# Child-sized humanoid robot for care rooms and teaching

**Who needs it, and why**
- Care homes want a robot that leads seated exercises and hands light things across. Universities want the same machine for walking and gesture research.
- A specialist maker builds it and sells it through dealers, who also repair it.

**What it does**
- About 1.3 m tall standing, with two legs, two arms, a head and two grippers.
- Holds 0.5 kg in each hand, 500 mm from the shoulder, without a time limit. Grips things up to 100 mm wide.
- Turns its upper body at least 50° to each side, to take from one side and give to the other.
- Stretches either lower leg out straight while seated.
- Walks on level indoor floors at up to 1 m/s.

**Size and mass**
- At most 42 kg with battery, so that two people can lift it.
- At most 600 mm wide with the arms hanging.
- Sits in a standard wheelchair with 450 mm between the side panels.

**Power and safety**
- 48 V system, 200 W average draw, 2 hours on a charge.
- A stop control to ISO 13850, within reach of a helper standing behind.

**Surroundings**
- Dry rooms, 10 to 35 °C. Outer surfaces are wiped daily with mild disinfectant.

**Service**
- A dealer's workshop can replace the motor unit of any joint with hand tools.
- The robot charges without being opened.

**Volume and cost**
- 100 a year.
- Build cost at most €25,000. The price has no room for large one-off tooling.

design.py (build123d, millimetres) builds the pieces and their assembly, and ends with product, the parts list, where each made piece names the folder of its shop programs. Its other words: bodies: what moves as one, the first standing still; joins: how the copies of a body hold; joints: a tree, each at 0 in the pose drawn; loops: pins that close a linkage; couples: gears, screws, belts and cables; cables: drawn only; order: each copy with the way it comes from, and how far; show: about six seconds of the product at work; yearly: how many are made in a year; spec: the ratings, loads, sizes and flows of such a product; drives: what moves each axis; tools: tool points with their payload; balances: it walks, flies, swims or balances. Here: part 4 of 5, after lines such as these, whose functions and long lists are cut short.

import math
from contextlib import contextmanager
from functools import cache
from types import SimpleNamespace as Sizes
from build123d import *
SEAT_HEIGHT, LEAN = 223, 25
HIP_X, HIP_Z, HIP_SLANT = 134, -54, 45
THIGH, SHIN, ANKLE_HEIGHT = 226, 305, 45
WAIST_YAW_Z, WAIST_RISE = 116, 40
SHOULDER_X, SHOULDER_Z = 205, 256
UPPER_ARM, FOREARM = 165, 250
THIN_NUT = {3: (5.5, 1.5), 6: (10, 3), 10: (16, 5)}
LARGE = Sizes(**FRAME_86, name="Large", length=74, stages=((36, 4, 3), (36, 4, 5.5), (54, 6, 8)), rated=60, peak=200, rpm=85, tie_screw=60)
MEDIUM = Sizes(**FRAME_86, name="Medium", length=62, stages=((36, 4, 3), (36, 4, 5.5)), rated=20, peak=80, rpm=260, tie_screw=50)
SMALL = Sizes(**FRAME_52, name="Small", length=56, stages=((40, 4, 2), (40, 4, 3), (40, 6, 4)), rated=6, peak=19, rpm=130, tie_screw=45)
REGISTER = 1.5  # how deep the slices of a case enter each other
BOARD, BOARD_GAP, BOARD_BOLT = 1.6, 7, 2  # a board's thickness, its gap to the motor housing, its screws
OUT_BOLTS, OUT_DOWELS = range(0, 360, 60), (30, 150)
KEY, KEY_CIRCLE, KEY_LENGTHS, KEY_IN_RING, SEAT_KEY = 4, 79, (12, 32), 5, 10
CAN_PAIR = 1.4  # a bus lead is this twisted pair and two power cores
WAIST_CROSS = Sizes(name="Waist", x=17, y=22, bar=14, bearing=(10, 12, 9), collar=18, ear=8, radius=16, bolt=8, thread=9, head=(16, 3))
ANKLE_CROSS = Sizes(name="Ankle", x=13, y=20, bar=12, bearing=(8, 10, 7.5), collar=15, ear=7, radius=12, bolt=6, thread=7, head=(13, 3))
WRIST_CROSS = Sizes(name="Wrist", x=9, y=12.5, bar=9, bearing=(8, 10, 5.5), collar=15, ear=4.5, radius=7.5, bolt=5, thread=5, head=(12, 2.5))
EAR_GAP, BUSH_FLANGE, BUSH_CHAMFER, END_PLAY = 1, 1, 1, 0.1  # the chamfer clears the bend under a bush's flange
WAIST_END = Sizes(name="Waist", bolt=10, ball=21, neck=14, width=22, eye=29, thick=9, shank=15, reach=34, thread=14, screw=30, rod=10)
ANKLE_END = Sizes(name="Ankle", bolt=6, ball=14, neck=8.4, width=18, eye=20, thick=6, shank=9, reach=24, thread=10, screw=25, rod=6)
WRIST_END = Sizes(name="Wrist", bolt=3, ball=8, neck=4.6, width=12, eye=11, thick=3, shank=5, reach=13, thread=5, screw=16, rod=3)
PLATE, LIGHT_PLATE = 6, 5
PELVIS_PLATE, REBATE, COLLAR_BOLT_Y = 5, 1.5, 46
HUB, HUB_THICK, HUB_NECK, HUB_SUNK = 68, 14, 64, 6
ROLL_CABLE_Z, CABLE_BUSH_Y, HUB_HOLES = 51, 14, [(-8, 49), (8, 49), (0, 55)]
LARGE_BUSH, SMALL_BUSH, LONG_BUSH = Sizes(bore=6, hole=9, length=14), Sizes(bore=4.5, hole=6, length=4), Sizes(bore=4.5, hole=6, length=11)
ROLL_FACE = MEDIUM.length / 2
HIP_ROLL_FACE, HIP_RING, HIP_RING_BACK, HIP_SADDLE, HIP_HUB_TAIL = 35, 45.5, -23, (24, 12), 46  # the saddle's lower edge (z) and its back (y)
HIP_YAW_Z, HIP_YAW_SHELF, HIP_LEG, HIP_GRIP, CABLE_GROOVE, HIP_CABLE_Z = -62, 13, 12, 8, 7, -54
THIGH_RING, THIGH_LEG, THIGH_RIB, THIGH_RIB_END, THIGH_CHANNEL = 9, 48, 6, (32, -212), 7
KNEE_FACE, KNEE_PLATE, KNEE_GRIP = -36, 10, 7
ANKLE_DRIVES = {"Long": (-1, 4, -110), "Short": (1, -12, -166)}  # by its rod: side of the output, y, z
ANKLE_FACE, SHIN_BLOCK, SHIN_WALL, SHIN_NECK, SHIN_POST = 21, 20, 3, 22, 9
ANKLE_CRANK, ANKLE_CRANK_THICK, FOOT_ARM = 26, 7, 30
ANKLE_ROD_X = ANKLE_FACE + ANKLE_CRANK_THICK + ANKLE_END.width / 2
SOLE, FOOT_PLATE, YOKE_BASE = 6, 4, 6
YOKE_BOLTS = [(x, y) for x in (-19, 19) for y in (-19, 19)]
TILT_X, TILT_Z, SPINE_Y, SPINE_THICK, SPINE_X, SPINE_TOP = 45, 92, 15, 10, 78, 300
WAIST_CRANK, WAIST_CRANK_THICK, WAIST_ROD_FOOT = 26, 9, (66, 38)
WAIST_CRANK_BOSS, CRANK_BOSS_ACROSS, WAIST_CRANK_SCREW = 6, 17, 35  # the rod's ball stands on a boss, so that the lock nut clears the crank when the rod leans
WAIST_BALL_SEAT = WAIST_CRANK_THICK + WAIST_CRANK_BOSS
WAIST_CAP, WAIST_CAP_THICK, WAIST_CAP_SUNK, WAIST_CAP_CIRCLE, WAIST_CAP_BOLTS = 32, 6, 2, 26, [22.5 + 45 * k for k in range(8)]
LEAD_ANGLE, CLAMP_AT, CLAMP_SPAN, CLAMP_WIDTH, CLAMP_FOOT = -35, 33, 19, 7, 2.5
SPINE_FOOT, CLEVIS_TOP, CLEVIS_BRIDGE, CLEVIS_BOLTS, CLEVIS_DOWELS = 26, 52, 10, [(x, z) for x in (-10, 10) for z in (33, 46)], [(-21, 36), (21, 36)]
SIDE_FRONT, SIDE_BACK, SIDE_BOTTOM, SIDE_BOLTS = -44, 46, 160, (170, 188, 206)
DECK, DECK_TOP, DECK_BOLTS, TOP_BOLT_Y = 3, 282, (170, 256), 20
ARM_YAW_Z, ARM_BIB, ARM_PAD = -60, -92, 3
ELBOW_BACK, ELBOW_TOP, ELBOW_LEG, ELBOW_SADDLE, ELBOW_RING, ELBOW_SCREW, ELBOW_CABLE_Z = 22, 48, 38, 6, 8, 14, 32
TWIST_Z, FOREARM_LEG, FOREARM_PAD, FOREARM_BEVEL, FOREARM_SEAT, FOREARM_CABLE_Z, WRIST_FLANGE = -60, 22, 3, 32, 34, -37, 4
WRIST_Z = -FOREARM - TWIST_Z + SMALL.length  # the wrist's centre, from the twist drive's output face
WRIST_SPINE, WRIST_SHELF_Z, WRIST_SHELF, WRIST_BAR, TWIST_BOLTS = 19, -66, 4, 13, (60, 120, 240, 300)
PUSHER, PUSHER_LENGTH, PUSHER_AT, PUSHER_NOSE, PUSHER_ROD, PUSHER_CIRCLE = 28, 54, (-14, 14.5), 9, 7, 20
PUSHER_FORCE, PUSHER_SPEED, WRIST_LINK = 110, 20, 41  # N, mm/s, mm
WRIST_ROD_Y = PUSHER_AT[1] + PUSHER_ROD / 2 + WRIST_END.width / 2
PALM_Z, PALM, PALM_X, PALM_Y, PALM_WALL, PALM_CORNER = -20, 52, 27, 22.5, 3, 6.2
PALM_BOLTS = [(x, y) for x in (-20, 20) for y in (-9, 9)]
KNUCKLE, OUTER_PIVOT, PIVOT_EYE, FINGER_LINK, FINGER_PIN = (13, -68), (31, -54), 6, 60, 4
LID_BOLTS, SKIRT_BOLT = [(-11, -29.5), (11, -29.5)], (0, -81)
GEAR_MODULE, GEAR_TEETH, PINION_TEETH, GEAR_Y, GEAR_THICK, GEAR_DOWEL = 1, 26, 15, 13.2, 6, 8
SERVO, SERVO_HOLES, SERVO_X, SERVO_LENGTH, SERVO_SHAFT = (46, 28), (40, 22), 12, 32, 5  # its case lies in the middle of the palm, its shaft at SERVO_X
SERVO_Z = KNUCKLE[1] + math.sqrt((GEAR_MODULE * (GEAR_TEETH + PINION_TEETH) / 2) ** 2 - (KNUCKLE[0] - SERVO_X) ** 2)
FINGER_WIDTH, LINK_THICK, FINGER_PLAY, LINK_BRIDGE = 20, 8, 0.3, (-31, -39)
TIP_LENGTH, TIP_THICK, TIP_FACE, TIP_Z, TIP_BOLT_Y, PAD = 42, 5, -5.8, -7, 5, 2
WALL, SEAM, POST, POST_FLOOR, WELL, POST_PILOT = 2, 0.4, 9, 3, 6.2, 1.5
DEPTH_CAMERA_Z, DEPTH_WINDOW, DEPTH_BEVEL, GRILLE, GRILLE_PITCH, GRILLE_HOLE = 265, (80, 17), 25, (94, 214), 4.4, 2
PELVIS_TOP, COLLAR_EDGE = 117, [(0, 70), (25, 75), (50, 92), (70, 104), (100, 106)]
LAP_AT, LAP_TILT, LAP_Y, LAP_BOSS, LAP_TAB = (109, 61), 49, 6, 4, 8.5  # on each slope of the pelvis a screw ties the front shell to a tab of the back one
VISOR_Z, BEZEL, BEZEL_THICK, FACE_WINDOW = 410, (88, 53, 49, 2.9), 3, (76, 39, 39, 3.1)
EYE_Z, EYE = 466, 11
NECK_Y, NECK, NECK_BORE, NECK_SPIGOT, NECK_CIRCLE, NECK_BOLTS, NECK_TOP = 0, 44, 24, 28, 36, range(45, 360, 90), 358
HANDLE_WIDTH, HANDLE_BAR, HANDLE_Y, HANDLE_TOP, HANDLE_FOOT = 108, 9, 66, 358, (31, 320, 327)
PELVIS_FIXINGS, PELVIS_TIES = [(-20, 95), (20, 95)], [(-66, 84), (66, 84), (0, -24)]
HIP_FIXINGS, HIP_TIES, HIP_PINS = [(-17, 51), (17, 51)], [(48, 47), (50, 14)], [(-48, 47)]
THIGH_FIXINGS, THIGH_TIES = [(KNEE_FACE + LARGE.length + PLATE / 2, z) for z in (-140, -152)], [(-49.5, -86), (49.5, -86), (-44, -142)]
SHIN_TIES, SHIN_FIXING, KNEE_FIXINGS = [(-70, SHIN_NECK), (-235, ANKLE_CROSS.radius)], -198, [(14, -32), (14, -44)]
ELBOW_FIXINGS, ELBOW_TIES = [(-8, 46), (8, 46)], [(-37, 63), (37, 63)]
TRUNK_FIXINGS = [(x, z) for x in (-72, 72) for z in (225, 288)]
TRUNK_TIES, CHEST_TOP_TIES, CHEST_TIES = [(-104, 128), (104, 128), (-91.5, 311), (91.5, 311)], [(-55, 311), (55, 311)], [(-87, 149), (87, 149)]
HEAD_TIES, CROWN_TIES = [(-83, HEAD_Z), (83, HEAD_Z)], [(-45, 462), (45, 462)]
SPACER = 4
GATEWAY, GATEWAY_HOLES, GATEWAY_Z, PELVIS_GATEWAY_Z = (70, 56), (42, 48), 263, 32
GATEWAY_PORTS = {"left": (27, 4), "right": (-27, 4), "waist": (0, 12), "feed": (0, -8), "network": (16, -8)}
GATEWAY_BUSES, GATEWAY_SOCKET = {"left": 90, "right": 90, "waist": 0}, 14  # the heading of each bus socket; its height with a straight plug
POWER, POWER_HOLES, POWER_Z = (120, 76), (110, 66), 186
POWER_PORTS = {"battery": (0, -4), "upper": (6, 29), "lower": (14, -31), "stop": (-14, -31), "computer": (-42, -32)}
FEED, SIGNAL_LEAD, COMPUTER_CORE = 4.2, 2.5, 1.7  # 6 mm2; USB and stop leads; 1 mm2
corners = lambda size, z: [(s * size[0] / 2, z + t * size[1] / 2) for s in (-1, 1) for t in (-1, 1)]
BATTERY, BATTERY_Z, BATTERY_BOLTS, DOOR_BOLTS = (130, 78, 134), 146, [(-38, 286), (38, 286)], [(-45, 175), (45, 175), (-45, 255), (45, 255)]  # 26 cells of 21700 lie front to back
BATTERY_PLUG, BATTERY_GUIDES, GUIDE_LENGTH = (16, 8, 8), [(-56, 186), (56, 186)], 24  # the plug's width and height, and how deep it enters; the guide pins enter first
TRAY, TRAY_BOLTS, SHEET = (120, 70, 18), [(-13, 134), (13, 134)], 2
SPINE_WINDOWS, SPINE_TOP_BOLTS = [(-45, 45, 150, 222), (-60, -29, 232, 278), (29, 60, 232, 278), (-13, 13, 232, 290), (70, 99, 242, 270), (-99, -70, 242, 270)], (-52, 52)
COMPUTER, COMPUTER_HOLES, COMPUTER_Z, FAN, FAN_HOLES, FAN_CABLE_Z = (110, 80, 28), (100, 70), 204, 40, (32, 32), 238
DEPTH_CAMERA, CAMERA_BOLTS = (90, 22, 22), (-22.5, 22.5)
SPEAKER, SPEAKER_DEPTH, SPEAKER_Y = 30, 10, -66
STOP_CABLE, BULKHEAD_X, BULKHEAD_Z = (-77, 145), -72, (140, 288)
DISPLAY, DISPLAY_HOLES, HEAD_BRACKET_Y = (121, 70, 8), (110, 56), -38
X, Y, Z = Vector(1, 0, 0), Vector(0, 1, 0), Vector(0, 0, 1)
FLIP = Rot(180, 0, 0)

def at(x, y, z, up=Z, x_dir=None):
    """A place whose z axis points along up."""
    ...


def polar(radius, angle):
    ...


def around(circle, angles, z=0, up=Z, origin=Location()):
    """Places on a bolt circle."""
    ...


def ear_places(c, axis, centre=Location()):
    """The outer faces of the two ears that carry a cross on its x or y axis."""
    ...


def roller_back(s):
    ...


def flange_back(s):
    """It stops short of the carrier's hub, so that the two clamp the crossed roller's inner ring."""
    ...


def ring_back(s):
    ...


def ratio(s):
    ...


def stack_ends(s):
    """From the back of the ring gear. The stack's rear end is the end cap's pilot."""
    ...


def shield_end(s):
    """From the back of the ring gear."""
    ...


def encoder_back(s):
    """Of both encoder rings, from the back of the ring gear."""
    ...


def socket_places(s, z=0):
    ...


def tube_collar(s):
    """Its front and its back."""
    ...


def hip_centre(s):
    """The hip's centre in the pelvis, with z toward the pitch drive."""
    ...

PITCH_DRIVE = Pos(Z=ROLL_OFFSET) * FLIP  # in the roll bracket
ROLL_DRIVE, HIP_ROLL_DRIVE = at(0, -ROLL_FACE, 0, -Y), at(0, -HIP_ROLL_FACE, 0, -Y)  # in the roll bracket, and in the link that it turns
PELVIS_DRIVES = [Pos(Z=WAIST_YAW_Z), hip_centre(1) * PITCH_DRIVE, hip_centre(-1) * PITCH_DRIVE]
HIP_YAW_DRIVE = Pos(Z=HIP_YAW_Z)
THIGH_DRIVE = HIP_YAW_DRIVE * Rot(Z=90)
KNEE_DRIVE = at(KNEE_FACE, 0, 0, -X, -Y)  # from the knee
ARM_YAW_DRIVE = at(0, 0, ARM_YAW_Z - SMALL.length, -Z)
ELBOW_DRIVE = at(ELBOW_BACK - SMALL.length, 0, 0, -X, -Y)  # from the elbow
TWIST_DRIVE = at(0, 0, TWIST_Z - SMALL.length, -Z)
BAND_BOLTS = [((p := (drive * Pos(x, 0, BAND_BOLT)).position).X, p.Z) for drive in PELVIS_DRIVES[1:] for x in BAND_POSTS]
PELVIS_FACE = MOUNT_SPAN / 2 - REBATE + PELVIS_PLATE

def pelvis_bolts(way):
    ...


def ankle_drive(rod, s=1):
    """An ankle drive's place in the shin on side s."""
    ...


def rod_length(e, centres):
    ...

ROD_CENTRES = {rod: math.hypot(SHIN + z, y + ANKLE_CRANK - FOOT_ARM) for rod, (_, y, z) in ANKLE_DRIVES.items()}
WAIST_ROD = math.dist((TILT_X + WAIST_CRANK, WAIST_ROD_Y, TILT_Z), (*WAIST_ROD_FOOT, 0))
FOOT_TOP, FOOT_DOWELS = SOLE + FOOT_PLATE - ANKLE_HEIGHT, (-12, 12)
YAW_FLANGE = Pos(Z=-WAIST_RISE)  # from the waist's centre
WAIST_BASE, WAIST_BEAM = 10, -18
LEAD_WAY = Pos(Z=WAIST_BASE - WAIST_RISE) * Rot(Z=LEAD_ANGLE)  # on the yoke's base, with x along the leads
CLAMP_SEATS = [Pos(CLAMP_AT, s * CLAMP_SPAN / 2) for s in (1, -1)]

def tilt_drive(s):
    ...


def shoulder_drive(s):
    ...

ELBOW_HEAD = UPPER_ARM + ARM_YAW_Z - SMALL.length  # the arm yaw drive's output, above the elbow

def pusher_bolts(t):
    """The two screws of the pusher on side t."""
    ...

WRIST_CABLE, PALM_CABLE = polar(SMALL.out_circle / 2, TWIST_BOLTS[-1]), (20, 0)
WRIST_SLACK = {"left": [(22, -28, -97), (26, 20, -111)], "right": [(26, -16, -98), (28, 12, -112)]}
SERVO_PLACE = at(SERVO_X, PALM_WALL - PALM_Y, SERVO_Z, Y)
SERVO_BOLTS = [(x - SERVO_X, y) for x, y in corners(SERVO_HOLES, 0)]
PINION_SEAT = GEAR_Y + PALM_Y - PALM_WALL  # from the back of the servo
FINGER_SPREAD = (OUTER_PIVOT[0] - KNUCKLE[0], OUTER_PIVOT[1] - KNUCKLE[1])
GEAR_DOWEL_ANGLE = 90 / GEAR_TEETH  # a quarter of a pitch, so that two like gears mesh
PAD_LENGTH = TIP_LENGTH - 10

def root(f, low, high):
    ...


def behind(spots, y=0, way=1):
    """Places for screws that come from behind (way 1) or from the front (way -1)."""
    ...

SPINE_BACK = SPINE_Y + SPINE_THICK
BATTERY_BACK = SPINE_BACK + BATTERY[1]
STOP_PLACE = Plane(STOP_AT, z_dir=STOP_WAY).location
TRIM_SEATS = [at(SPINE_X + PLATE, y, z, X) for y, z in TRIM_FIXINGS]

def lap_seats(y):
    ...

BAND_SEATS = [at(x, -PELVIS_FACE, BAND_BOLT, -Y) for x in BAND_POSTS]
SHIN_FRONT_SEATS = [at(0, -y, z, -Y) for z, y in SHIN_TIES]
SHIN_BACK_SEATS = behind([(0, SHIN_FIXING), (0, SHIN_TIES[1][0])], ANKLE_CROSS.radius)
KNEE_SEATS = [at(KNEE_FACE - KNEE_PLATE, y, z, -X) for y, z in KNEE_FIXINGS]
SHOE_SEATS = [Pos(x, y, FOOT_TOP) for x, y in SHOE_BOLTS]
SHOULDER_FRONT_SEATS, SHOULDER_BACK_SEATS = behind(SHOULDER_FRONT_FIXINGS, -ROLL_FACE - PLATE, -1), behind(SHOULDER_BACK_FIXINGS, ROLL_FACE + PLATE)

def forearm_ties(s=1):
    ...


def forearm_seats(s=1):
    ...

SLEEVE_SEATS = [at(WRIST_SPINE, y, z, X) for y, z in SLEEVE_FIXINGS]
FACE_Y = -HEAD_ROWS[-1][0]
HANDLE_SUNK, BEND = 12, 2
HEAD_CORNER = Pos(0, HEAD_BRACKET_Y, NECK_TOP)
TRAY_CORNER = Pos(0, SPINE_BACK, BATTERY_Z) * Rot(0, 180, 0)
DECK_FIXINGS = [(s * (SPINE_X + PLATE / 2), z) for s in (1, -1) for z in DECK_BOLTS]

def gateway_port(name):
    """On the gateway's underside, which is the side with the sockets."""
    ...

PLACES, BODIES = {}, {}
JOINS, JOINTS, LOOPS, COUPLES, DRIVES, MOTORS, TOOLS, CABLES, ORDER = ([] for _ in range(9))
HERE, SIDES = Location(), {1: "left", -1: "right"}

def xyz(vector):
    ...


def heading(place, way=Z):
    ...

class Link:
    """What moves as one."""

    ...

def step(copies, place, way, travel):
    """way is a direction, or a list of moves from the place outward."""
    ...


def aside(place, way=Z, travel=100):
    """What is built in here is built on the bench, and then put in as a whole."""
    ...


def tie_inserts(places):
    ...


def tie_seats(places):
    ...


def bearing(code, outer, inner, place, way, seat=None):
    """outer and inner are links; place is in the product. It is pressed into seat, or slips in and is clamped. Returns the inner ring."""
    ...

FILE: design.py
def drive(s, link, case_place, out_place, reverse=False, travel=100, way=Z, fused=False):
    """The rotary drive that turns link. Its case is on the parent, or on the link itself if reverse. fused: the thin leads begin at its second socket.
    Only stator, rotor and encoder rings are bonded, each on the bench. With the end cap off and the tube pushed out, the motor lifts off the reducer."""
    case, out = (link, link.parent) if reverse else (link.parent, link)
    size, here = s.case, case.frame * case_place
    rotor = case.hinge(f"{link.moved_by} rotor", f"{link.moved_by} rotor", case_place * Pos(Z=ring_back(s)), Z)
    motor, cap, (short, long) = case_place * Pos(Z=ring_back(s)), case_place * Pos(Z=ring_back(s) - s.motor), KEY_LENGTHS
    MOTORS.append((s, case, motor))
    with aside(here, way, travel):
        housing = case.put(f"Bearing housing {size}", case_place)
        case.put_all(f"Dowel {KEY}x{short}", around(KEY_CIRCLE, s.keys, roller_back(s) - REGISTER - KEY_IN_RING, Z, case_place), -Z, press=housing)
        bearing(f"CR{s.cross_roller[0]}", case, out, here * Pos(Z=roller_back(s)), -Z)
        with aside(here):
            flange = out.put(f"Output flange {size}", out_place)
            out.put_all(f"Dowel {s.dowel}x{s.dowel_length}", around(s.carrier_circle, OUT_DOWELS, s.dowel_proud - s.dowel_length, Z, out_place), press=flange)
        ring, carrier = case.carry(f"{s.name} ring gear", case_place), out.carry(f"{s.name} planet carrier", out_place)
        step([ring, carrier], here, -Z, 100)
        out.screws("Cap", s.carrier_bolt, s.carrier_screw, around(s.carrier_circle, s.carrier_bolts, flange_back(s), Z, out_place), s.carrier_grip)
        with aside(here, -Z):
            motor_housing = case.put(f"Motor housing {size}", motor)
            case.put_all(f"Dowel {KEY}x{long}", around(KEY_CIRCLE, s.keys, -(s.motor + long) / 2, Z, motor), travel=long, press=motor_housing)
            stator = case.put(f"Stator {size}", motor, -Z, glue=motor_housing)
            with aside(here):
                shield = case.put(f"Motor shield {size}", motor, press=motor_housing)
                rings = [bearing(s.code, case, rotor, rotor.frame * Pos(Z=z), end, shield) for z, end in ((-REGISTER - s.bearing[2], Z), (shield_end(s), -Z))]
                with aside(here, -Z):
                    shaft = rotor.put(f"Rotor shaft {size}")
                    magnets = rotor.put(f"Rotor {size}", Pos(Z=stack_ends(s)[1]), glue=shaft)
                    rotor.put(f"Rotor encoder ring {size}", Pos(Z=encoder_back(s)), -Z, glue=shaft)
                JOINS.extend([ring, shaft, "press"] for ring in rings)
                sun = rotor.put(f"{s.name} sun gear", travel=30, press=shaft)
        with aside(here, -Z):
            tube = out.put(f"{s.name} cable tube", out_place, press=flange)
            out.put(f"Output encoder ring {size}", out_place * Pos(Z=tube_collar(s)[0]), glue=tube)
        with aside(here, -Z):
            lid = case.put(f"End cap {size}", cap)
            case.put(f"Tube bush {size}", cap * Pos(Z=-s.cap - s.spigot) * FLIP, travel=20, press=lid)
            with aside(here):
                pcb = case.put(f"{'Fused driver' if fused else 'Driver'} board {size}", cap * Pos(Z=-BOARD_GAP) * FLIP)
                case.put_all(f"Bus socket {size}", [cap * p * FLIP for p in socket_places(s, -BOARD_GAP - BOARD)], solder=pcb)
            case.screws("Cap", BOARD_BOLT, 5, around(s.board_circle, s.board_bolts, -BOARD_GAP, Z, cap))
        case.screws("Cap", s.tie, s.tie_screw, around(s.circle, s.ties, s.tie_sunk - s.length, -Z, case_place))
        if way == -Z:  # it goes in face first, and takes its seat's dowels along
            case.put_all(f"Dowel {KEY}x{SEAT_KEY}", around(KEY_CIRCLE, s.keys, -1 - SEAT_KEY, Z, case_place), press=housing)
    sense = round(link.axis.dot(rotor.axis)) * (-1 if reverse else 1)
    COUPLES.append({"follows": rotor.moved_by, "drive": link.moved_by, "ratio": round(sense * ratio(s), 3), "between": [sun, carrier], "unit": True})
    link.motor = {"by": [stator, magnets], "rated": s.rated, "peak": s.peak, "speed": 6 * s.rpm}
    DRIVES.extend([{"joint": link.moved_by, **link.motor}] * (link.limits is not None))


def differential(axes, motors, gains):
    """Two motors work two crossed axes through rods: both together for one, against each other for the other. gains: torque at an axis for that of one motor."""
    for link, other, motor, gain in zip(axes, axes[::-1], motors, gains):
        rating = {"rated": round(2 * gain * motor["rated"], 1), "peak": round(2 * gain * motor["peak"], 1), "speed": round(motor["speed"] / gain)}
        DRIVES.append({"joint": link.moved_by, "with": other.moved_by, "by": motor["by"], **rating})


def output_screws(link, s, place, grip, bolts=OUT_BOLTS):
    length = max(n for n in (8, 10, 12, 14, 16) if n <= grip + s.out_thread - 1)
    link.screws("Cap", s.out_bolt, length, around(s.out_circle, bolts, 0, Z, place), grip)


def rear_dowels(link, s, place, plate):
    link.put_all(f"Dowel {KEY}x{SEAT_KEY}", around(KEY_CIRCLE, s.keys, -s.length - PLATE, Z, place), travel=15, press=plate)


def rear_screws(link, s, place, grip, length=None):
    link.screws("Button", s.bolt, length or s.face_screw + 2 * (grip > PLATE), around(s.circle, s.bolts, -s.length, -Z, place), grip)


def front_screws(link, s, place):
    link.screws("Sunk", s.bolt, s.face_screw, around(s.circle, s.bolts, -1, Z, place))


def ear_bearings(c, axis, fork, cross, seat):
    """Two bushes, pressed into the ears of seat."""
    fork.put_all(f"{c.name} bush", [fork.frame.inverse() * cross.frame * p for p in ear_places(c, axis)], travel=c.bearing[2] + 1, press=seat)


def pivot_screws(c, axis, cross):
    for place in ear_places(c, axis):
        cross.put(f"{c.name} pivot screw", place * Pos(Z=BUSH_FLANGE + END_PLAY), travel=30)


def ball_centre(e, link, seat):
    return (link.frame * seat * Pos(Z=e.width / 2)).position


def crank_link(name, parent, place, e, radius, thick, foot, foot_seat, length):
    """A crank, at the angle that its rod gives it."""
    seat, target = Pos(0, -radius, thick), ball_centre(e, foot, foot_seat)
    angle = root(lambda a: (ball_centre(e, parent, place * Rot(Z=a) * seat) - target).length - length, -75, 75)
    return parent.hinge(name, name, place, Z, angle), seat


def rod(name, piece, e, upper, upper_seat, lower, lower_seat):
    """A rod between two rod ends, each on a seat whose z is its screw."""
    top, bottom = ball_centre(e, upper, upper_seat), ball_centre(e, lower, lower_seat)
    up, length = (top - bottom).normalized(), (top - bottom).length
    square = lambda bolt: bolt - up * bolt.dot(up)
    link = upper.joint(name, "ball", name, upper.frame.inverse() * at(*top, up, square(heading(upper.frame * upper_seat))), Z, None, at(*top, up, square(heading(upper.frame * upper_seat))))
    LOOPS.append({"between": [name, lower.name], "type": "ball", "at": xyz(bottom)})
    link.put(piece, Pos(Z=(rod_length(e, length) * (e is WRIST_END) - length) / 2))
    for end, seat, centre, way in ((upper, upper_seat, top, up), (lower, lower_seat, bottom, -up)):
        eye = link.frame.inverse() * at(*centre, way, square(heading(end.frame * seat)))
        link.put(f"Lock nut M{e.rod}", eye * Pos(Z=-e.reach - THIN_NUT[e.rod][1]), travel=30)
        step([link.carry(f"{e.name} rod eye", eye), end.carry(f"{e.name} rod ball", seat * Pos(Z=e.width / 2))], HERE, way, 30)
    return link


def board_on_spacers(link, piece, place, holes, parts, face_down=False):
    """parts: the connectors that are pieces of their own, with their places on the board."""
    spots, seat = [place * Pos(x, y) for x, y in corners(holes, 0)], place * Pos(Z=SPACER + BOARD) * Rot(Y=180) if face_down else place * Pos(Z=SPACER)
    link.put_all("Spacer", spots)
    with aside(link.frame * place):
        pcb = link.put(piece, seat)
        for part, places in parts.items():
            link.put_all(part, [seat * p for p in places], solder=pcb)
    link.screws("Button", 3, 10, spots, SPACER + BOARD)


GATEWAY_PARTS = {"Feed socket": [gateway_port("feed")], "Gateway socket": [gateway_port(bus) for bus in GATEWAY_BUSES]}
POWER_PARTS = {"Battery plug": [Pos(*POWER_PORTS["battery"]) * FLIP], "Angled feed socket": [Pos(*POWER_PORTS["upper"], BOARD)],
               "Feed socket": [Pos(*POWER_PORTS["lower"], BOARD)], "Computer socket": [Pos(*POWER_PORTS["computer"], BOARD)]}


def handed(s):
    """What both sides share is turned round on the right."""
    return Rot(Z=90 - 90 * s)


def sided(s, places):
    """The places of a mirrored piece."""
    return [at(s * p.position.X, p.position.Y, p.position.Z, Vector(s * heading(p).X, heading(p).Y, heading(p).Z)) for p in places]


# ---------------------------------------------------------------- the links
PELVIS = Link("pelvis", Pos(Z=SEAT_HEIGHT) * Rot(-LEAN, 0, 0))
YOKE = PELVIS.hinge("waist yaw", "waist yoke", Pos(Z=WAIST_YAW_Z + WAIST_RISE), Z)
WAIST = YOKE.hinge("waist roll", "waist cross", HERE, Y)
TRUNK = WAIST.hinge("waist pitch", "trunk", HERE, X)


def limb(s, link, joints):
    links = Sizes(s=s, side=SIDES[s], Side=SIDES[s].title(), hand=handed(s))
    for joint, name, origin, axis in joints:
        link = link.hinge(f"{SIDES[s]} {joint}", f"{SIDES[s]} {name}", origin, axis)
        setattr(links, name.replace(" ", "_"), link)
    return links


LEGS = [limb(s, PELVIS, [("hip pitch", "hip", hip_centre(s), Z * s), ("hip roll", "hip bracket", Rot(0, s * (90 - HIP_SLANT), 0), Y * -s), ("hip yaw", "thigh", HERE, Z * -s),
                         ("knee", "shin", Pos(Z=-THIGH), X), ("ankle pitch", "cross", Pos(Z=-SHIN), X), ("ankle roll", "foot", HERE, Y * s)]) for s in SIDES]
ARMS = [limb(s, TRUNK, [("shoulder pitch", "shoulder", Pos(s * SHOULDER_X, 0, SHOULDER_Z), -X), ("shoulder roll", "arm", HERE, Y * -s), ("arm yaw", "lower arm", Pos(Z=-UPPER_ARM), Z * s),
                        ("elbow", "forearm", HERE, -X), ("forearm twist", "wrist", Pos(Z=TWIST_Z - SMALL.length), Z * s),
                        ("wrist pitch", "wrist cross", Pos(Z=WRIST_Z), -X), ("wrist roll", "palm", HERE, Y * s)]) for s in SIDES]


# ---------------------------------------------------------------- pelvis and legs
def hip_pitch_drive(s):
    """Turned so that its plugs lie low, clear of the waist yaw drive."""
    return hip_centre(s) * PITCH_DRIVE * handed(s)


def build_pelvis():
    PELVIS.put("Pelvis plate")
    for s, link, place, out in [(MEDIUM, YOKE, PELVIS_DRIVES[0], YAW_FLANGE), *[(LARGE, leg.hip, hip_pitch_drive(leg.s), PITCH_DRIVE) for leg in LEGS]]:
        with aside(PELVIS.frame, -Y, 120):
            drive(s, link, place, out, way=-Z)
            PELVIS.put("Drive mount", place)
            front_screws(PELVIS, s, place)
    PELVIS.screws("Sunk", 4, 10, pelvis_bolts(1))
    PELVIS.put("Pelvis plate", Rot(Z=180), Y)
    PELVIS.screws("Sunk", 4, 10, pelvis_bolts(-1))
    board_on_spacers(PELVIS, "Gateway board", at(0, PELVIS_FACE, PELVIS_GATEWAY_Z, Y, -X), GATEWAY_HOLES, GATEWAY_PARTS)
    for place in PELVIS_DRIVES[1:]:
        PELVIS.put("Hip band", place)
        PELVIS.cover_screws([place * p for p in BAND_SEATS])
    PELVIS.cover("Pelvis back shell", Y, inserts=lap_seats(-LAP_Y))
    PELVIS.cover_screws(behind(PELVIS_FIXINGS, PELVIS_FACE))
    PELVIS.cover("Pelvis front shell", -Y, inserts=tie_inserts(behind(PELVIS_TIES)))
    PELVIS.cover_screws(tie_seats(behind(PELVIS_TIES)))
    PELVIS.screws("Button", 3, 8, lap_seats(-LAP_Y), LAP_BOSS)
    PELVIS.cover("Waist collar", Z)
    PELVIS.screws("Button", 2.5, 8, [Pos(0, s * COLLAR_BOLT_Y, PELVIS_TOP) for s in SIDES])


def build_roll_bracket(link, piece, place):
    """On a pitch drive's output."""
    bracket = link.put(piece, place, -Z)
    link.put("Large cable bush", place * at(0, CABLE_BUSH_Y, ROLL_CABLE_Z, Y), travel=30, press=bracket)
    output_screws(link, LARGE, place * PITCH_DRIVE, HUB_THICK - HUB_SUNK)
    return bracket


def build_foot(leg):
    foot = leg.foot
    plate = foot.put("Foot plate")
    foot.put_all("Dowel 5x10", [Pos(0, y, FOOT_TOP - FOOT_PLATE) for y in FOOT_DOWELS], press=plate)
    yoke = foot.put("Ankle yoke")
    foot.screws("Sunk", 4, 10, [at(x, y, FOOT_TOP - FOOT_PLATE, -Z) for x, y in YOKE_BOLTS])
    ear_bearings(ANKLE_CROSS, Y, foot, leg.cross, yoke)
    foot.cover("Shoe", Z, inserts=[p * FLIP for p in SHOE_SEATS])
    foot.screws("Sunk", 3, 8, [p * FLIP for p in SHOE_SEATS], FOOT_PLATE)
    foot.put("Sole", Pos(Z=FOOT_TOP - FOOT_PLATE), -Z, glue=plate)


def build_shin(leg):
    s, shin, cranks = leg.s, leg.shin, {}
    frame = shin.put(f"{leg.Side} shin frame")
    for name, (way, _, _) in ANKLE_DRIVES.items():
        place, foot_seat = ankle_drive(name, s), at(s * way * (ANKLE_ROD_X - ANKLE_END.width / 2), FOOT_ARM, 0, X * s * way)
        crank, seat = crank_link(f"{leg.side} {name.lower()} crank", shin, at(*place.position, heading(place), heading(place).cross(Y)), ANKLE_END, ANKLE_CRANK, ANKLE_CRANK_THICK, leg.foot, foot_seat, ROD_CENTRES[name])
        drive(SMALL, crank, place, HERE, way=-Z)
        front_screws(shin, SMALL, place)
        crank.put("Ankle crank")
        output_screws(crank, SMALL, HERE, ANKLE_CRANK_THICK - 3)
        cranks[name] = crank, seat, foot_seat
    differential((leg.cross, leg.foot), [crank.motor for crank, _, _ in cranks.values()], (FOOT_ARM / ANKLE_CRANK, ANKLE_ROD_X / ANKLE_CRANK))
    ear_bearings(ANKLE_CROSS, X, shin, leg.cross, frame)
    leg.cross.put("Ankle cross", way=-Z)
    pivot_screws(ANKLE_CROSS, X, leg.cross)
    with aside(leg.cross.frame, -Z):
        build_foot(leg)
    pivot_screws(ANKLE_CROSS, Y, leg.cross)
    for name, (crank, seat, foot_seat) in cranks.items():
        with aside(crank.frame):
            rod(f"{leg.side} {name.lower()} rod", f"{name} ankle rod", ANKLE_END, crank, seat, leg.foot, foot_seat)
        crank.screws("Button", ANKLE_END.bolt, ANKLE_END.screw, [seat], ANKLE_END.width)
        leg.foot.screws("Button", ANKLE_END.bolt, ANKLE_END.screw, [foot_seat], ANKLE_END.width)


def build_leg(leg):
    s, hip, bracket, thigh, shin, knee = leg.s, leg.hip, leg.hip_bracket, leg.thigh, leg.shin, leg.hand * Pos(Z=-THIGH) * KNEE_DRIVE
    build_roll_bracket(hip, "Hip roll bracket", HERE)
    drive(LARGE, bracket, HIP_ROLL_DRIVE, HIP_ROLL_DRIVE, way=-Z)
    front_screws(hip, LARGE, HIP_ROLL_DRIVE)
    with aside(bracket.frame, -Y):
        drive(MEDIUM, thigh, leg.hand * THIGH_DRIVE, HIP_YAW_DRIVE, reverse=True)
        bracket.put("Hip bracket")
        output_screws(bracket, MEDIUM, HIP_YAW_DRIVE, HIP_GRIP)
    output_screws(bracket, LARGE, HIP_ROLL_DRIVE, HIP_GRIP)
    hip.cover(f"{leg.Side} hip back cover", Y)
    hip.cover_screws(behind(HIP_FIXINGS, ROLL_FACE + PLATE))
    cover = hip.cover(f"{leg.Side} hip front cover", -Y, inserts=sided(s, tie_inserts(behind(HIP_TIES))))
    hip.cover_screws(sided(s, tie_seats(behind(HIP_TIES))))
    hip.put("Hip insert", way=-Y, glue=cover)

    with aside(thigh.frame, -Z):
        frame = thigh.put("Thigh frame", leg.hand)
        rear_dowels(thigh, MEDIUM, leg.hand * THIGH_DRIVE, frame)
        rear_dowels(thigh, LARGE, knee, frame)
    rear_screws(thigh, MEDIUM, leg.hand * THIGH_DRIVE, THIGH_RING)
    drive(LARGE, shin, knee, leg.hand * KNEE_DRIVE, fused=True)
    rear_screws(thigh, LARGE, knee, PLATE)
    thigh.cover(f"{leg.Side} thigh back shell", Y)
    thigh.cover_screws(sided(s, behind(THIGH_FIXINGS, THIGH_LEG / 2)))
    thigh.cover(f"{leg.Side} thigh front shell", -Y, inserts=sided(s, tie_inserts(behind(THIGH_TIES))))
    thigh.cover_screws(sided(s, tie_seats(behind(THIGH_TIES))))

    with aside(shin.frame, X * -s, 60):
        build_shin(leg)
    output_screws(shin, LARGE, leg.hand * KNEE_DRIVE, KNEE_GRIP)
    shin.cover(f"{leg.Side} shin front shell", Vector(0, -1, -0.45), inserts=[p * FLIP for p in SHIN_FRONT_SEATS])
    shin.screws("Cap", 3, 50, [at(0, SHIN_NECK, SHIN_TIES[0][0], Y)])
    shin.cover(f"{leg.Side} shin back shell", Y)
    shin.cover_screws(SHIN_BACK_SEATS[:1])
    shin.screws("Cap", 3, 30, SHIN_BACK_SEATS[1:], POST_FLOOR)
    shin.cover(f"{leg.Side} knee cover", X * -s, travel=40)
    shin.cover_screws(sided(s, KNEE_SEATS))


# ---------------------------------------------------------------- trunk and head
def build_trunk_frame():
    cranks, spine_middle = [], SPINE_Y + SPINE_THICK / 2
    spine = TRUNK.put("Spine")
    TRUNK.put_all(f"Dowel 6x{GUIDE_LENGTH}", behind(BATTERY_GUIDES, SPINE_Y), press=spine)
    TRUNK.put("Small cable bush", *behind([STOP_CABLE], SPINE_Y), -Z, 20, press=spine)
    with aside(TRUNK.frame, -Y):
        clevis = TRUNK.put("Waist clevis")
        ear_bearings(WAIST_CROSS, X, TRUNK, WAIST, clevis)
        TRUNK.put_all("Dowel 5x16", behind(CLEVIS_DOWELS, SPINE_Y - 8), press=clevis)
    TRUNK.screws("Button", 6, 20, behind(CLEVIS_BOLTS, SPINE_BACK))
    for s in SIDES:
        place, foot_seat = tilt_drive(s), at(s * (WAIST_ROD_FOOT[0] - WAIST_END.width / 2), WAIST_ROD_FOOT[1], 0, X * s)
        crank, seat = crank_link(f"{SIDES[s]} waist crank", TRUNK, at(*place.position, Y, Z * -s), WAIST_END, WAIST_CRANK, WAIST_BALL_SEAT, YOKE, foot_seat, WAIST_ROD)
        drive(MEDIUM, crank, place, HERE, way=-Z)
        front_screws(TRUNK, MEDIUM, place)
        crank.put("Waist crank")
        output_screws(crank, MEDIUM, HERE, WAIST_CRANK_THICK - 4)
        cranks.append((f"{SIDES[s]} waist rod", crank, seat, foot_seat))
    # At the drives' peak each rod carries 3.1 kN: 640 MPa in its M10 screws, and 45 MPa on each bush of the cross.
    differential((WAIST, TRUNK), [crank.motor for _, crank, _, _ in cranks], [arm / WAIST_CRANK for arm in WAIST_ROD_FOOT])
    board_on_spacers(TRUNK, "Power board", at(0, SPINE_Y, POWER_Z, -Y), POWER_HOLES, POWER_PARTS)
    board_on_spacers(TRUNK, "Gateway board", at(0, SPINE_Y, GATEWAY_Z, -Y), GATEWAY_HOLES, GATEWAY_PARTS, face_down=True)
    for arm in ARMS:
        s = arm.s
        with aside(TRUNK.frame, X * s):
            drive(MEDIUM, arm.shoulder, shoulder_drive(s), Rot(0, -90 * s, 0) * PITCH_DRIVE)
            with aside(TRUNK.frame, X * -s):
                rear_dowels(TRUNK, MEDIUM, shoulder_drive(s), TRUNK.put("Shoulder plate", Pos(X=(s - 1) * (SPINE_X + PLATE / 2))))
            rear_screws(TRUNK, MEDIUM, shoulder_drive(s), PLATE)
        TRUNK.screws("Button", 4, 12, [at(s * SPINE_X, spine_middle, z, X * s) for z in SIDE_BOLTS], PLATE)
    with aside(TRUNK.frame):
        TRUNK.put("Top plate")
        TRUNK.put("Neck post")
        TRUNK.screws("Sunk", 4, 14, around(NECK_CIRCLE, NECK_BOLTS, SPINE_TOP, -Z, Pos(Y=NECK_Y)))
    TRUNK.screws("Sunk", 4, 12, [Pos(x, spine_middle, SPINE_TOP) for x in SPINE_TOP_BOLTS], PLATE)
    TRUNK.screws("Sunk", 3, 12, [Pos(s * (SPINE_X + PLATE / 2), t * TOP_BOLT_Y, SPINE_TOP) for s in SIDES for t in SIDES], PLATE)
    deck = at(0, SIDE_FRONT, 0, -Y)
    on_deck = lambda spots, way=Z: [deck * at(x, z, DECK * (way == Z), way) for x, z in spots]
    with aside(TRUNK.frame * deck):
        TRUNK.put("Deck", deck)
        TRUNK.put("Fan", deck * Pos(0, COMPUTER_Z, DECK))
        TRUNK.screws("Button", 3, 10, on_deck(corners(FAN_HOLES, COMPUTER_Z), -Z))  # they form their own thread in the fan's frame
        TRUNK.put("Depth camera", deck * Pos(0, DEPTH_CAMERA_Z, DECK))
        TRUNK.screws("Button", 3, 8, on_deck([(x, DEPTH_CAMERA_Z) for x in CAMERA_BOLTS], -Z))
        TRUNK.put("Computer", deck * Pos(Y=COMPUTER_Z), -Z)
        TRUNK.screws("Button", 3, 8, on_deck(corners(COMPUTER_HOLES, COMPUTER_Z)))
    TRUNK.screws("Button", 3, 8, on_deck(DECK_FIXINGS))
    TRUNK.put("Battery tray", TRAY_CORNER, Y)
    TRUNK.screws("Button", 3, 8, behind(TRAY_BOLTS, SPINE_BACK), SHEET)
    return cranks


def build_trunk():
    with aside(YOKE.frame):
        ear_bearings(WAIST_CROSS, Y, YOKE, WAIST, YOKE.put("Waist yoke"))
    output_screws(YOKE, MEDIUM, YAW_FLANGE, WAIST_BASE - 4)
    YOKE.put("Lead clamp", LEAD_WAY)
    YOKE.screws("Button", 3, 8, [LEAD_WAY * seat for seat in CLAMP_SEATS], CLAMP_FOOT)
    WAIST.put("Waist cross")
    pivot_screws(WAIST_CROSS, Y, WAIST)
    cap = ear_places(WAIST_CROSS, Y)[1]
    YOKE.put("Waist cap", cap)
    YOKE.screws("Cap", 2, 8, around(WAIST_CAP_CIRCLE, WAIST_CAP_BOLTS, origin=cap), WAIST_CAP_THICK - WAIST_CAP_SUNK)
    with aside(TRUNK.frame):
        cranks = build_trunk_frame()
    pivot_screws(WAIST_CROSS, X, WAIST)
    for name, crank, seat, foot_seat in cranks:
        with aside(crank.frame):
            rod(name, "Waist rod", WAIST_END, crank, seat, YOKE, foot_seat)
        crank.screws("Button", WAIST_END.bolt, WAIST_CRANK_SCREW, [seat], WAIST_END.width)
        YOKE.screws("Button", WAIST_END.bolt, WAIST_END.screw, [foot_seat], WAIST_END.width)

    with aside(TRUNK.frame, -Y, 150):
        chest = TRUNK.put("Chest plate")
        TRUNK.put_all("Insert", behind(CHEST_TIES, SPINE_Y) + tie_inserts(behind(CHEST_TOP_TIES)), press=chest)
        TRUNK.put_all("Loudspeaker", [at(s * GRILLE[0], SPEAKER_Y, GRILLE[1], -Y) for s in SIDES], -Z, glue=chest)
    TRUNK.screws("Button", 3, 14, behind(CHEST_TIES, SPINE_BACK))
    with aside(TRUNK.frame, Y, 150):
        TRUNK.put("Trunk back shell")
        TRUNK.put("Stop button", STOP_PLACE)
        TRUNK.put("Stop button nut", STOP_PLACE * Pos(Z=-3) * FLIP, travel=30)
    TRUNK.cover_screws(behind(TRUNK_FIXINGS, SPINE_BACK))
    TRUNK.cover("Trunk front shell", -Y, inserts=tie_inserts(behind(TRUNK_TIES)), travel=150)
    TRUNK.cover_screws(tie_seats(behind(TRUNK_TIES + CHEST_TOP_TIES)))
    TRUNK.put("Battery", way=Y)
    TRUNK.screws("Button", 4, 12, behind(BATTERY_BOLTS, SPINE_BACK), 4)
    TRUNK.cover("Battery door", Y)
    TRUNK.cover_screws(behind(DOOR_BOLTS, BATTERY_BACK))
    for s in SIDES:
        TRUNK.cover(f"{SIDES[s].title()} shoulder trim", X * s)
        TRUNK.cover_screws(sided(s, TRIM_SEATS))
    TRUNK.put("Handle")
    TRUNK.screws("Cap", 3, 45, [Pos(s * (HANDLE_WIDTH - HANDLE_BAR) / 2, HANDLE_Y, HANDLE_TOP - HANDLE_SUNK) for s in SIDES])


def build_head():
    TRUNK.put("Neck collar")
    with aside(TRUNK.frame):
        TRUNK.put("Head bracket", HEAD_CORNER)
        TRUNK.put("Display", at(0, HEAD_BRACKET_Y, VISOR_Z + 2, -Y))
        TRUNK.screws("Button", 3, 6, behind(corners(DISPLAY_HOLES, VISOR_Z + 2), HEAD_BRACKET_Y), SHEET)
    TRUNK.screws("Button", 4, 10, around(NECK_CIRCLE, NECK_BOLTS, NECK_TOP, Z, Pos(Y=NECK_Y)), SHEET)
    with aside(TRUNK.frame, -Y):
        face = TRUNK.put("Head front shell")
        TRUNK.put_all("Insert", behind(HEAD_TIES, HEAD_BRACKET_Y) + tie_inserts(behind(CROWN_TIES)), press=face)
        TRUNK.put("Head camera", at(0, FACE_Y + WALL, EYE_Z, -Y), -Z, glue=face)
        TRUNK.put("Visor", way=-Y, glue=TRUNK.put("Visor bezel", way=-Y, glue=face))
    TRUNK.cover("Head back shell", [Y * 24, Y * 10 + Z * 12, Y * 100])
    TRUNK.screws("Button", 3, 10, behind(HEAD_TIES, HEAD_BRACKET_Y + SHEET), POST_FLOOR)
    TRUNK.cover_screws(tie_seats(behind(CROWN_TIES)))


# ---------------------------------------------------------------- arms
def pin(link, length, place, seat, head=None):
    """A pin along y, driven in until its head lies at that y; without one it is centred on its place."""
    head = head or -length / 2
    link.put(f"Dowel {FINGER_PIN}x{length}", place * at(0, head, 0, Y * -math.copysign(1, head)), -Z, 50, press=seat)


def build_gripper(arm):
    hand, palm, side_name = arm.hand, arm.palm, arm.side
    body = palm.put("Palm", hand)
    knuckle = lambda t: hand * Pos(t * KNUCKLE[0], 0, KNUCKLE[1])
    gear_place = at(0, GEAR_Y, 0, Y, -Z) * Rot(Z=-GEAR_DOWEL_ANGLE)
    inner = {1: palm.hinge(f"{side_name} grip", f"{side_name} first knuckle", knuckle(1), -Y), -1: palm.hinge(f"{side_name} second knuckle", f"{side_name} second knuckle", knuckle(-1), Y)}
    toward = ((knuckle(1) * gear_place).inverse() * hand * SERVO_PLACE).position
    line = math.degrees(math.atan2(toward.Y, toward.X))
    shaft = palm.hinge(f"{side_name} pinion", f"{side_name} pinion", knuckle(1) * gear_place * Pos(toward), Z, line + 180 + (line * GEAR_TEETH - 180) / PINION_TEETH)
    servo = [palm.carry("Gripper servo", hand * SERVO_PLACE), shaft.carry("Gripper servo shaft")]
    step(servo, shaft.frame, Z, 50)
    palm.screws("Sunk", 2.5, 8, [hand * SERVO_PLACE * at(x, y, -PALM_WALL, -Z) for x, y in SERVO_BOLTS])
    pinion, gears = shaft.put("Pinion", Pos(Z=PINION_SEAT), glue=servo[1]), {}
    for t, link in inner.items():
        pin(palm, 36, knuckle(t), body, PALM_Y)
        with aside(link.frame, Y, 50):
            lever = link.put("Inner link")
            gears[t] = link.put("Finger gear", gear_place)
            link.put("Dowel 3x12", gear_place * Pos(*polar(GEAR_DOWEL, GEAR_DOWEL_ANGLE), -GEAR_THICK), press=lever)
            JOINS.append([gears[t], BODIES[link.name][-1], "press"])
    palm.put("Palm lid", hand, Y)
    palm.screws("Sunk", 2.5, 8, [hand * p for p in behind(LID_BOLTS, PALM_Y)])
    palm.screws("Sunk", 2.5, 25, [hand * p for p in behind([SKIRT_BOLT], PALM_Y)])
    for t, link in inner.items():
        name = f"{side_name} {'first' if t > 0 else 'second'}"
        outer = palm.hinge(f"{name} outer link", f"{name} outer link", hand * Pos(t * OUTER_PIVOT[0], 0, OUTER_PIVOT[1]) * handed(t), -Y)
        finger = link.hinge(f"{name} finger", f"{name} finger", Pos(Z=-FINGER_LINK) * handed(t), Y)
        with aside(finger.frame, -Z, 50):
            block = finger.put("Finger")
            tip = finger.put("Fingertip", way=-X)
            finger.screws("Sunk", 2.5, 10, [at(TIP_FACE, k * TIP_BOLT_Y, TIP_Z - 5, -X) for k in SIDES])
            finger.put("Finger pad", at(TIP_FACE, 0, TIP_Z - TIP_LENGTH + PAD_LENGTH / 2, -X), glue=tip)
        pin(finger, FINGER_WIDTH, HERE, block)
        outer.put("Outer link", way=X, travel=50)
        for k in SIDES:
            pin(palm, 16, hand * Pos(t * OUTER_PIVOT[0], 0, OUTER_PIVOT[1]), body, k * (PALM_Y + FINGER_PLAY + PALM_WALL))
        pin(finger, FINGER_WIDTH + 2 * PALM_WALL, elbow := Pos(FINGER_SPREAD[0], 0, FINGER_SPREAD[1]), block)
        LOOPS.append({"between": [outer.name, finger.name], "at": xyz((finger.frame * elbow).position), "axis": xyz(finger.axis)})
    COUPLES.append({"follows": inner[-1].moved_by, "drive": inner[1].moved_by, "ratio": 1, "between": [gears[-1], gears[1]]})
    COUPLES.append({"follows": shaft.moved_by, "drive": inner[1].moved_by, "ratio": GEAR_TEETH / PINION_TEETH, "between": [pinion, gears[1]]})
    DRIVES.append({"joint": inner[1].moved_by, "by": servo, "rated": 2, "peak": 3.6, "speed": 100})
    TOOLS.append({"on": body, "at": xyz((palm.frame * Pos(Z=KNUCKLE[1] - FINGER_LINK + TIP_Z - TIP_LENGTH + PAD_LENGTH / 2)).position), "payload_kg": 0.5})
    plate = palm.put("Wrist plate", hand)
    ear_bearings(WRIST_CROSS, Y, palm, arm.wrist_cross, plate)
    palm.put("Long cable bush", hand * Pos(*PALM_CABLE, PALM_Z + LIGHT_PLATE - LONG_BUSH.length), travel=20, press=plate)
    palm.screws("Cap", 3, 10, [hand * Pos(x, y, PALM_Z) for x, y in PALM_BOLTS], LIGHT_PLATE)

def build_wrist(arm):
    wrist, hand, e, rods, motors = arm.wrist, arm.hand, WRIST_END, [], []
    frame = wrist.put("Wrist frame", hand, -Z)
    output_screws(wrist, SMALL, hand * FLIP, WRIST_FLANGE, TWIST_BOLTS)
    wrist.put("Small cable bush", hand * Pos(*WRIST_CABLE, WRIST_SHELF_Z - WRIST_SHELF), -Z, 20, press=frame)
    ear_bearings(WRIST_CROSS, X, wrist, arm.wrist_cross, frame)
    for t, which in ((1, "first"), (-1, "second")):
        axis, middle = hand * Pos(PUSHER_AT[0], t * PUSHER_AT[1]), WRIST_Z + WRIST_LINK
        seat, hand_seat = at(0, t * PUSHER_ROD / 2, 0, Y * t), hand * at(PUSHER_AT[0], t * (WRIST_ROD_Y - e.width / 2), 0, Y * t)
        z = root(lambda z: (ball_centre(e, wrist, axis * Pos(Z=z) * seat) - ball_centre(e, arm.palm, hand_seat)).length - WRIST_LINK, middle - 25, middle + 25)
        name = f"{arm.side} {which} pusher"
        pusher = wrist.joint(name, "slide", name, axis * Pos(Z=z), Z, None, wrist.frame * axis * Pos(Z=z))
        unit = [wrist.carry("Pusher", axis * Pos(Z=WRIST_SHELF_Z)), pusher.carry("Pusher rod")]
        step(unit, pusher.frame, -X, 50)
        wrist.screws("Cap", 2.5, 8, [hand * at(x, y, WRIST_SHELF_Z, -Z) for x, y in pusher_bolts(t)], WRIST_SHELF)
        motors.append({"by": unit, "rated": PUSHER_FORCE / 1000, "peak": PUSHER_FORCE / 1000, "speed": math.degrees(PUSHER_SPEED)})  # for each mm of lever
        with aside(pusher.frame, Y * t, 30):
            rod(f"{arm.side} {which} wrist rod", "Wrist rod", e, pusher, seat, arm.palm, hand_seat)
        pusher.screws("Button", e.bolt, e.screw, [seat], e.width)
        rods.append(hand_seat)
    differential((arm.wrist_cross, arm.palm), motors, (WRIST_ROD_Y, -PUSHER_AT[0]))
    wrist.cover("Wrist sleeve", -Z, hand, travel=150)
    wrist.cover_screws([hand * p for p in SLEEVE_SEATS])
    arm.wrist_cross.put("Wrist cross", way=-Z)
    pivot_screws(WRIST_CROSS, X, arm.wrist_cross)
    with aside(arm.palm.frame, -Z):
        build_gripper(arm)
    pivot_screws(WRIST_CROSS, Y, arm.wrist_cross)
    arm.palm.screws("Button", e.bolt, e.screw, rods, e.width)


def build_arm(arm):
    s, hand, upper, lower, forearm = arm.s, arm.hand, arm.arm, arm.lower_arm, arm.forearm
    shoulder, turned_in = arm.shoulder, Rot(0, -90 * s, 0)
    rear_dowels(shoulder, MEDIUM, turned_in * ROLL_DRIVE, build_roll_bracket(shoulder, "Roll bracket", turned_in))
    drive(MEDIUM, upper, turned_in * ROLL_DRIVE, ROLL_DRIVE, fused=True)
    rear_screws(shoulder, MEDIUM, turned_in * ROLL_DRIVE, PLATE)
    with aside(upper.frame, -Y, 150):
        flange = hand * at(0, 0, ELBOW_HEAD, -Z)
        drive(SMALL, lower, ARM_YAW_DRIVE, flange)
        upper.put("Arm bracket")
        rear_screws(upper, SMALL, ARM_YAW_DRIVE, PLATE)
        bracket = lower.put("Elbow bracket", hand, -Z)
        lower.put("Long cable bush", hand * at(ELBOW_BACK + LIGHT_PLATE - LONG_BUSH.length, 0, ELBOW_CABLE_Z, X), travel=20, press=bracket)
        output_screws(lower, SMALL, flange, PLATE)
        drive(SMALL, forearm, hand * ELBOW_DRIVE, hand * ELBOW_DRIVE)
        rear_screws(lower, SMALL, hand * ELBOW_DRIVE, ELBOW_RING, ELBOW_SCREW)
        lower.cover("Elbow back cover", Y)
        lower.cover_screws(behind(ELBOW_FIXINGS, ELBOW_TOP / 2))
        lower.cover("Elbow front cover", -Y, inserts=tie_inserts(behind(ELBOW_TIES)))
        lower.cover_screws(tie_seats(behind(ELBOW_TIES)))
        with aside(forearm.frame, X * -s):
            drive(SMALL, arm.wrist, TWIST_DRIVE, hand * FLIP)
            forearm.put("Forearm bracket", hand)
            rear_screws(forearm, SMALL, TWIST_DRIVE, PLATE)
        output_screws(forearm, SMALL, hand * ELBOW_DRIVE, PLATE)
        forearm.cover(f"{arm.Side} forearm outer shell", X * s)
        forearm.cover_screws(forearm_seats(s))
        forearm.cover(f"{arm.Side} forearm inner shell", X * -s, inserts=tie_inserts(forearm_ties(s)))
        forearm.cover_screws(tie_seats(forearm_ties(s)))
        build_wrist(arm)
    output_screws(upper, MEDIUM, ROLL_DRIVE, PLATE)
    upper.cover("Shoulder back cover", Y)
    upper.cover_screws(SHOULDER_BACK_SEATS)
    upper.cover("Shoulder front cover", -Y, travel=60)
    upper.cover_screws(SHOULDER_FRONT_SEATS)


build_pelvis()
for leg in LEGS:
    build_leg(leg)
build_trunk()
for arm in ARMS:
    build_arm(arm)
build_head()


def on(link, place, *points):
    return [(link.name, (link.frame * place * Pos(*p)).position) for p in points]


def rounded_way(runs, radius):
    """Straight from point to point, with a bend at each corner: body, point, heading, and a direction across that doesn't twist."""
    corners = [corner for run in runs for corner in run]
    ways = [(b - a).normalized() for (_, a), (_, b) in zip(corners, corners[1:])]
    bends = [(a.cross(b).normalized() if a.get_angle(b) > 0.01 else Plane(origin=(0, 0, 0), z_dir=a).x_dir, a.get_angle(b)) for a, b in zip(ways, [*ways[1:], ways[-1]])]
    across = bends[0][0]
    through = [(*corners[0], ways[0], across)]
    for (body, point), before, after, (axis, angle) in zip(corners[1:], ways, ways[1:], bends):
        reach, onward = radius * math.tan(math.radians(angle) / 2), across.rotate(Axis((0, 0, 0), axis), angle)
        through += [(body, point - before * reach, before, across), (body, point + after * reach, after, onward)]
        across = onward
    through.append((*corners[-1], ways[-1], across))
    return [a for a, b in zip(through, through[1:]) if (b[1] - a[1]).length > 0.8] + through[-1:]


def lay(d, finish, way, beside=0, above=0):
    CABLES.append({"d": d, "finish": finish, "through": [[body, xyz(point + across * beside + ahead.cross(across) * above), xyz(ahead)] for body, point, ahead, across in way]})


def cable(d, *runs, finish="black rubber", outside=0):
    """Its bends have a radius of three diameters, or more if it lies outside a thicker lead."""
    lay(d, finish, rounded_way(runs, 3.05 * d + outside))


def bus(s, *runs):
    """A bus lead: two power cores of the size that s takes, and the CAN pair in the nook between them. They lie loose, so that they can twist."""
    apart = s.core / 2 + 0.02
    way = rounded_way(runs, 3.05 * s.core + apart)
    lay(s.core, "red rubber", way, apart)
    lay(s.core, "black rubber", way, -apart)
    lay(CAN_PAIR, "yellow rubber", way, above=math.sqrt((apart + CAN_PAIR / 2) ** 2 - apart ** 2))


def plug_z(s):
    return -s.length - s.spigot - s.plug


def through_drive(s, link, place, socket=1):
    """From a socket into the hollow shaft."""
    return on(link, place, (*polar(s.socket_at - s.socket[1] / 2, s.sockets[socket]), plug_z(s)), (0, 0, plug_z(s)))


def into_plug(s, link, place, socket=0, straight=0):
    """Into a socket's outer side, with a straight length before it."""
    return on(link, place, *[(*polar(s.socket_at + s.socket[1] / 2 + more, s.sockets[socket]), plug_z(s)) for more in (straight, 0)[not straight:]])


def beside_plug(s, link, place, socket, straight):
    """Into the end of a socket that lies nearer the drive's y axis, with a straight length before it."""
    return on(link, place * socket_places(s, plug_z(s))[socket], *[((1 - 2 * socket) * (s.socket[0] / 2 + more), 0, 0) for more in (straight, 0)])


def wire_motor(s, link, place):
    """Three stiff phase leads stand straight up from the winding heads, and go on through their plated holes as the end cap goes on."""
    for a in s.phase_leads:
        cable(s.phase_lead, on(link, place, *[(*polar(s.lead_circle / 2, a), z) for z in (stack_ends(s)[1] - s.winding, -s.motor - BOARD_GAP)]), finish="copper")


def wire_roll_drive(s, link, place, roll):
    """Along the roll bracket's hub, and down behind the roll drive."""
    behind_drive = (roll * Pos(Z=plug_z(s))).position.Y
    return on(link, place, (0, 0, ROLL_CABLE_Z), (0, behind_drive, ROLL_CABLE_Z)) + beside_plug(s, link, place * roll, 0, 6)


def pelvis_port(name, plug, y, shift=0):
    """From the end of a plug on the pelvis's gateway, forward to y."""
    x, z = GATEWAY_PORTS[name][0] + shift, PELVIS_GATEWAY_Z + GATEWAY_PORTS[name][1]
    return on(PELVIS, HERE, (x, PELVIS_FACE + SPACER - plug, z), (x, y, z))


def wire_leg(leg):
    s, hand, pitch, groove = leg.s, leg.hand, hip_pitch_drive(leg.s), -HIP_ROLL_FACE - HIP_LEG + 3
    rear = int(s > 0)
    bus(LARGE, pelvis_port(leg.side, GATEWAY_SOCKET, 36), into_plug(LARGE, PELVIS, pitch, rear, 7))
    bus(LARGE, through_drive(LARGE, PELVIS, pitch, 1 - rear), wire_roll_drive(LARGE, leg.hip, HERE, HIP_ROLL_DRIVE))
    bus(LARGE, through_drive(LARGE, leg.hip, HIP_ROLL_DRIVE), on(leg.hip_bracket, HERE, (0, groove, 0), (0, groove, HIP_CABLE_Z), (0, 0, HIP_CABLE_Z)), through_drive(MEDIUM, leg.thigh, hand * THIGH_DRIVE, 0)[::-1])
    knee, outside = hand * Pos(Z=-THIGH) * KNEE_DRIVE, KNEE_FACE - plug_z(LARGE) + 0.5
    bus(LARGE, beside_plug(MEDIUM, leg.thigh, hand * THIGH_DRIVE, 1, 8)[::-1], on(leg.thigh, hand, (outside, 0, -162)), beside_plug(LARGE, leg.thigh, knee, 0, 6))
    (_, long_y, long_z), (_, short_y, short_z), back, inside = *ANKLE_DRIVES.values(), -plug_z(SMALL) - ANKLE_FACE, KNEE_FACE - KNEE_PLATE - 2.2
    bus(SMALL, through_drive(LARGE, leg.thigh, knee), on(leg.shin, HERE, (s * inside, 0, 0), (s * inside, 0, -66), (s * -back, short_y, -120)), into_plug(SMALL, leg.shin, ankle_drive("Short", s)))
    bus(SMALL, through_drive(SMALL, leg.shin, ankle_drive("Short", s)), on(leg.shin, HERE, (s * back, short_y, short_z), (s * back, short_y, short_z + 14), (s * back, long_y, long_z - 24)),
        into_plug(SMALL, leg.shin, ankle_drive("Long", s), 1))


BOARD_Y = SPINE_Y - SPACER - BOARD  # the front of the trunk's boards


def port(ports, name, centre, plug, *onward, shift=0):
    """From the end of a plug on a board in the trunk, forward to the first y, and on."""
    x, z = ports[name][0] + shift, centre + ports[name][1]
    return on(TRUNK, HERE, (x, BOARD_Y - plug, z), (x, onward[0], z), *onward[1:])


def wire_arm(arm):
    s, hand, turned_in, upper = arm.s, arm.hand, Rot(0, -90 * arm.s, 0), int(arm.s < 0)
    bus(MEDIUM, port(GATEWAY_PORTS, arm.side, GATEWAY_Z, GATEWAY_SOCKET, -14, (s * 52, -33, SHOULDER_Z + 19)), into_plug(MEDIUM, TRUNK, shoulder_drive(s), upper, 16))
    bus(MEDIUM, through_drive(MEDIUM, TRUNK, shoulder_drive(s), 1 - upper), wire_roll_drive(MEDIUM, arm.shoulder, turned_in, ROLL_DRIVE))
    over_yaw, before_bib = ARM_YAW_Z + SMALL.spigot + SMALL.plug, -ROLL_FACE - PLATE - 2.2
    bus(SMALL, through_drive(MEDIUM, arm.shoulder, turned_in * ROLL_DRIVE), on(arm.arm, HERE, (0, before_bib, 0), (0, before_bib, over_yaw)), into_plug(SMALL, arm.arm, ARM_YAW_DRIVE))
    bus(SMALL, through_drive(SMALL, arm.arm, ARM_YAW_DRIVE), on(arm.lower_arm, hand, (0, 0, ELBOW_CABLE_Z), (ELBOW_BACK + ELBOW_RING + 3, 0, ELBOW_CABLE_Z)), into_plug(SMALL, arm.lower_arm, hand * ELBOW_DRIVE))
    over_twist, beside_leg = TWIST_Z + SMALL.spigot + SMALL.plug, ELBOW_BACK - SMALL.length - PLATE - 2.1
    bus(SMALL, through_drive(SMALL, arm.lower_arm, hand * ELBOW_DRIVE),
        on(arm.forearm, hand, (beside_leg, 0, 0), (beside_leg, 0, FOREARM_CABLE_Z), (-26, 0, FOREARM_CABLE_Z), (-14, SMALL.socket_at, over_twist), (-SMALL.socket[0] / 2, SMALL.socket_at, over_twist)))
    (x, y), flank = PUSHER_AT, PUSHER_AT[0] + PUSHER / 2
    bus(SMALL, through_drive(SMALL, arm.forearm, hand * TWIST_DRIVE, 0), on(arm.wrist, hand, (0, 0, -14), (x + 9.8, y - 10.1, -21)))
    bus(SMALL, on(arm.wrist, hand, (flank, y, -34), (9, y, -34), (9, -y, -34), (flank, -y, -34)))
    bus(SMALL, on(arm.wrist, hand, (flank, -y, -46), (*WRIST_CABLE, -53), (*WRIST_CABLE, -80), *WRIST_SLACK[arm.side]),
        on(arm.palm, hand, (27, 0, 0), (*PALM_CABLE, -12), (*PALM_CABLE, SERVO_Z + SERVO[1] / 2)))


def down_the_waist(x, across, above=0):
    """From in front of the tilt drives, in a slack bow to the yoke, under its clamp, and through the yaw drive."""
    along, height = 0.9 - above, FEED / 2 + above
    return (on(TRUNK, HERE, (14 + x, 2 * above - 64, 56 + above), (40 + x - above, 2 * above - 26, 40 + above))
            + on(YOKE, LEAD_WAY, (60 - 1.5 * above, across, 27), (45 - above / 2, across, height), (along, across, height))
            + on(PELVIS, Rot(Z=(LEAD_ANGLE - 90) / 2), (along, across, 80)) + on(PELVIS, Rot(Z=-90), (along, across, 48)))
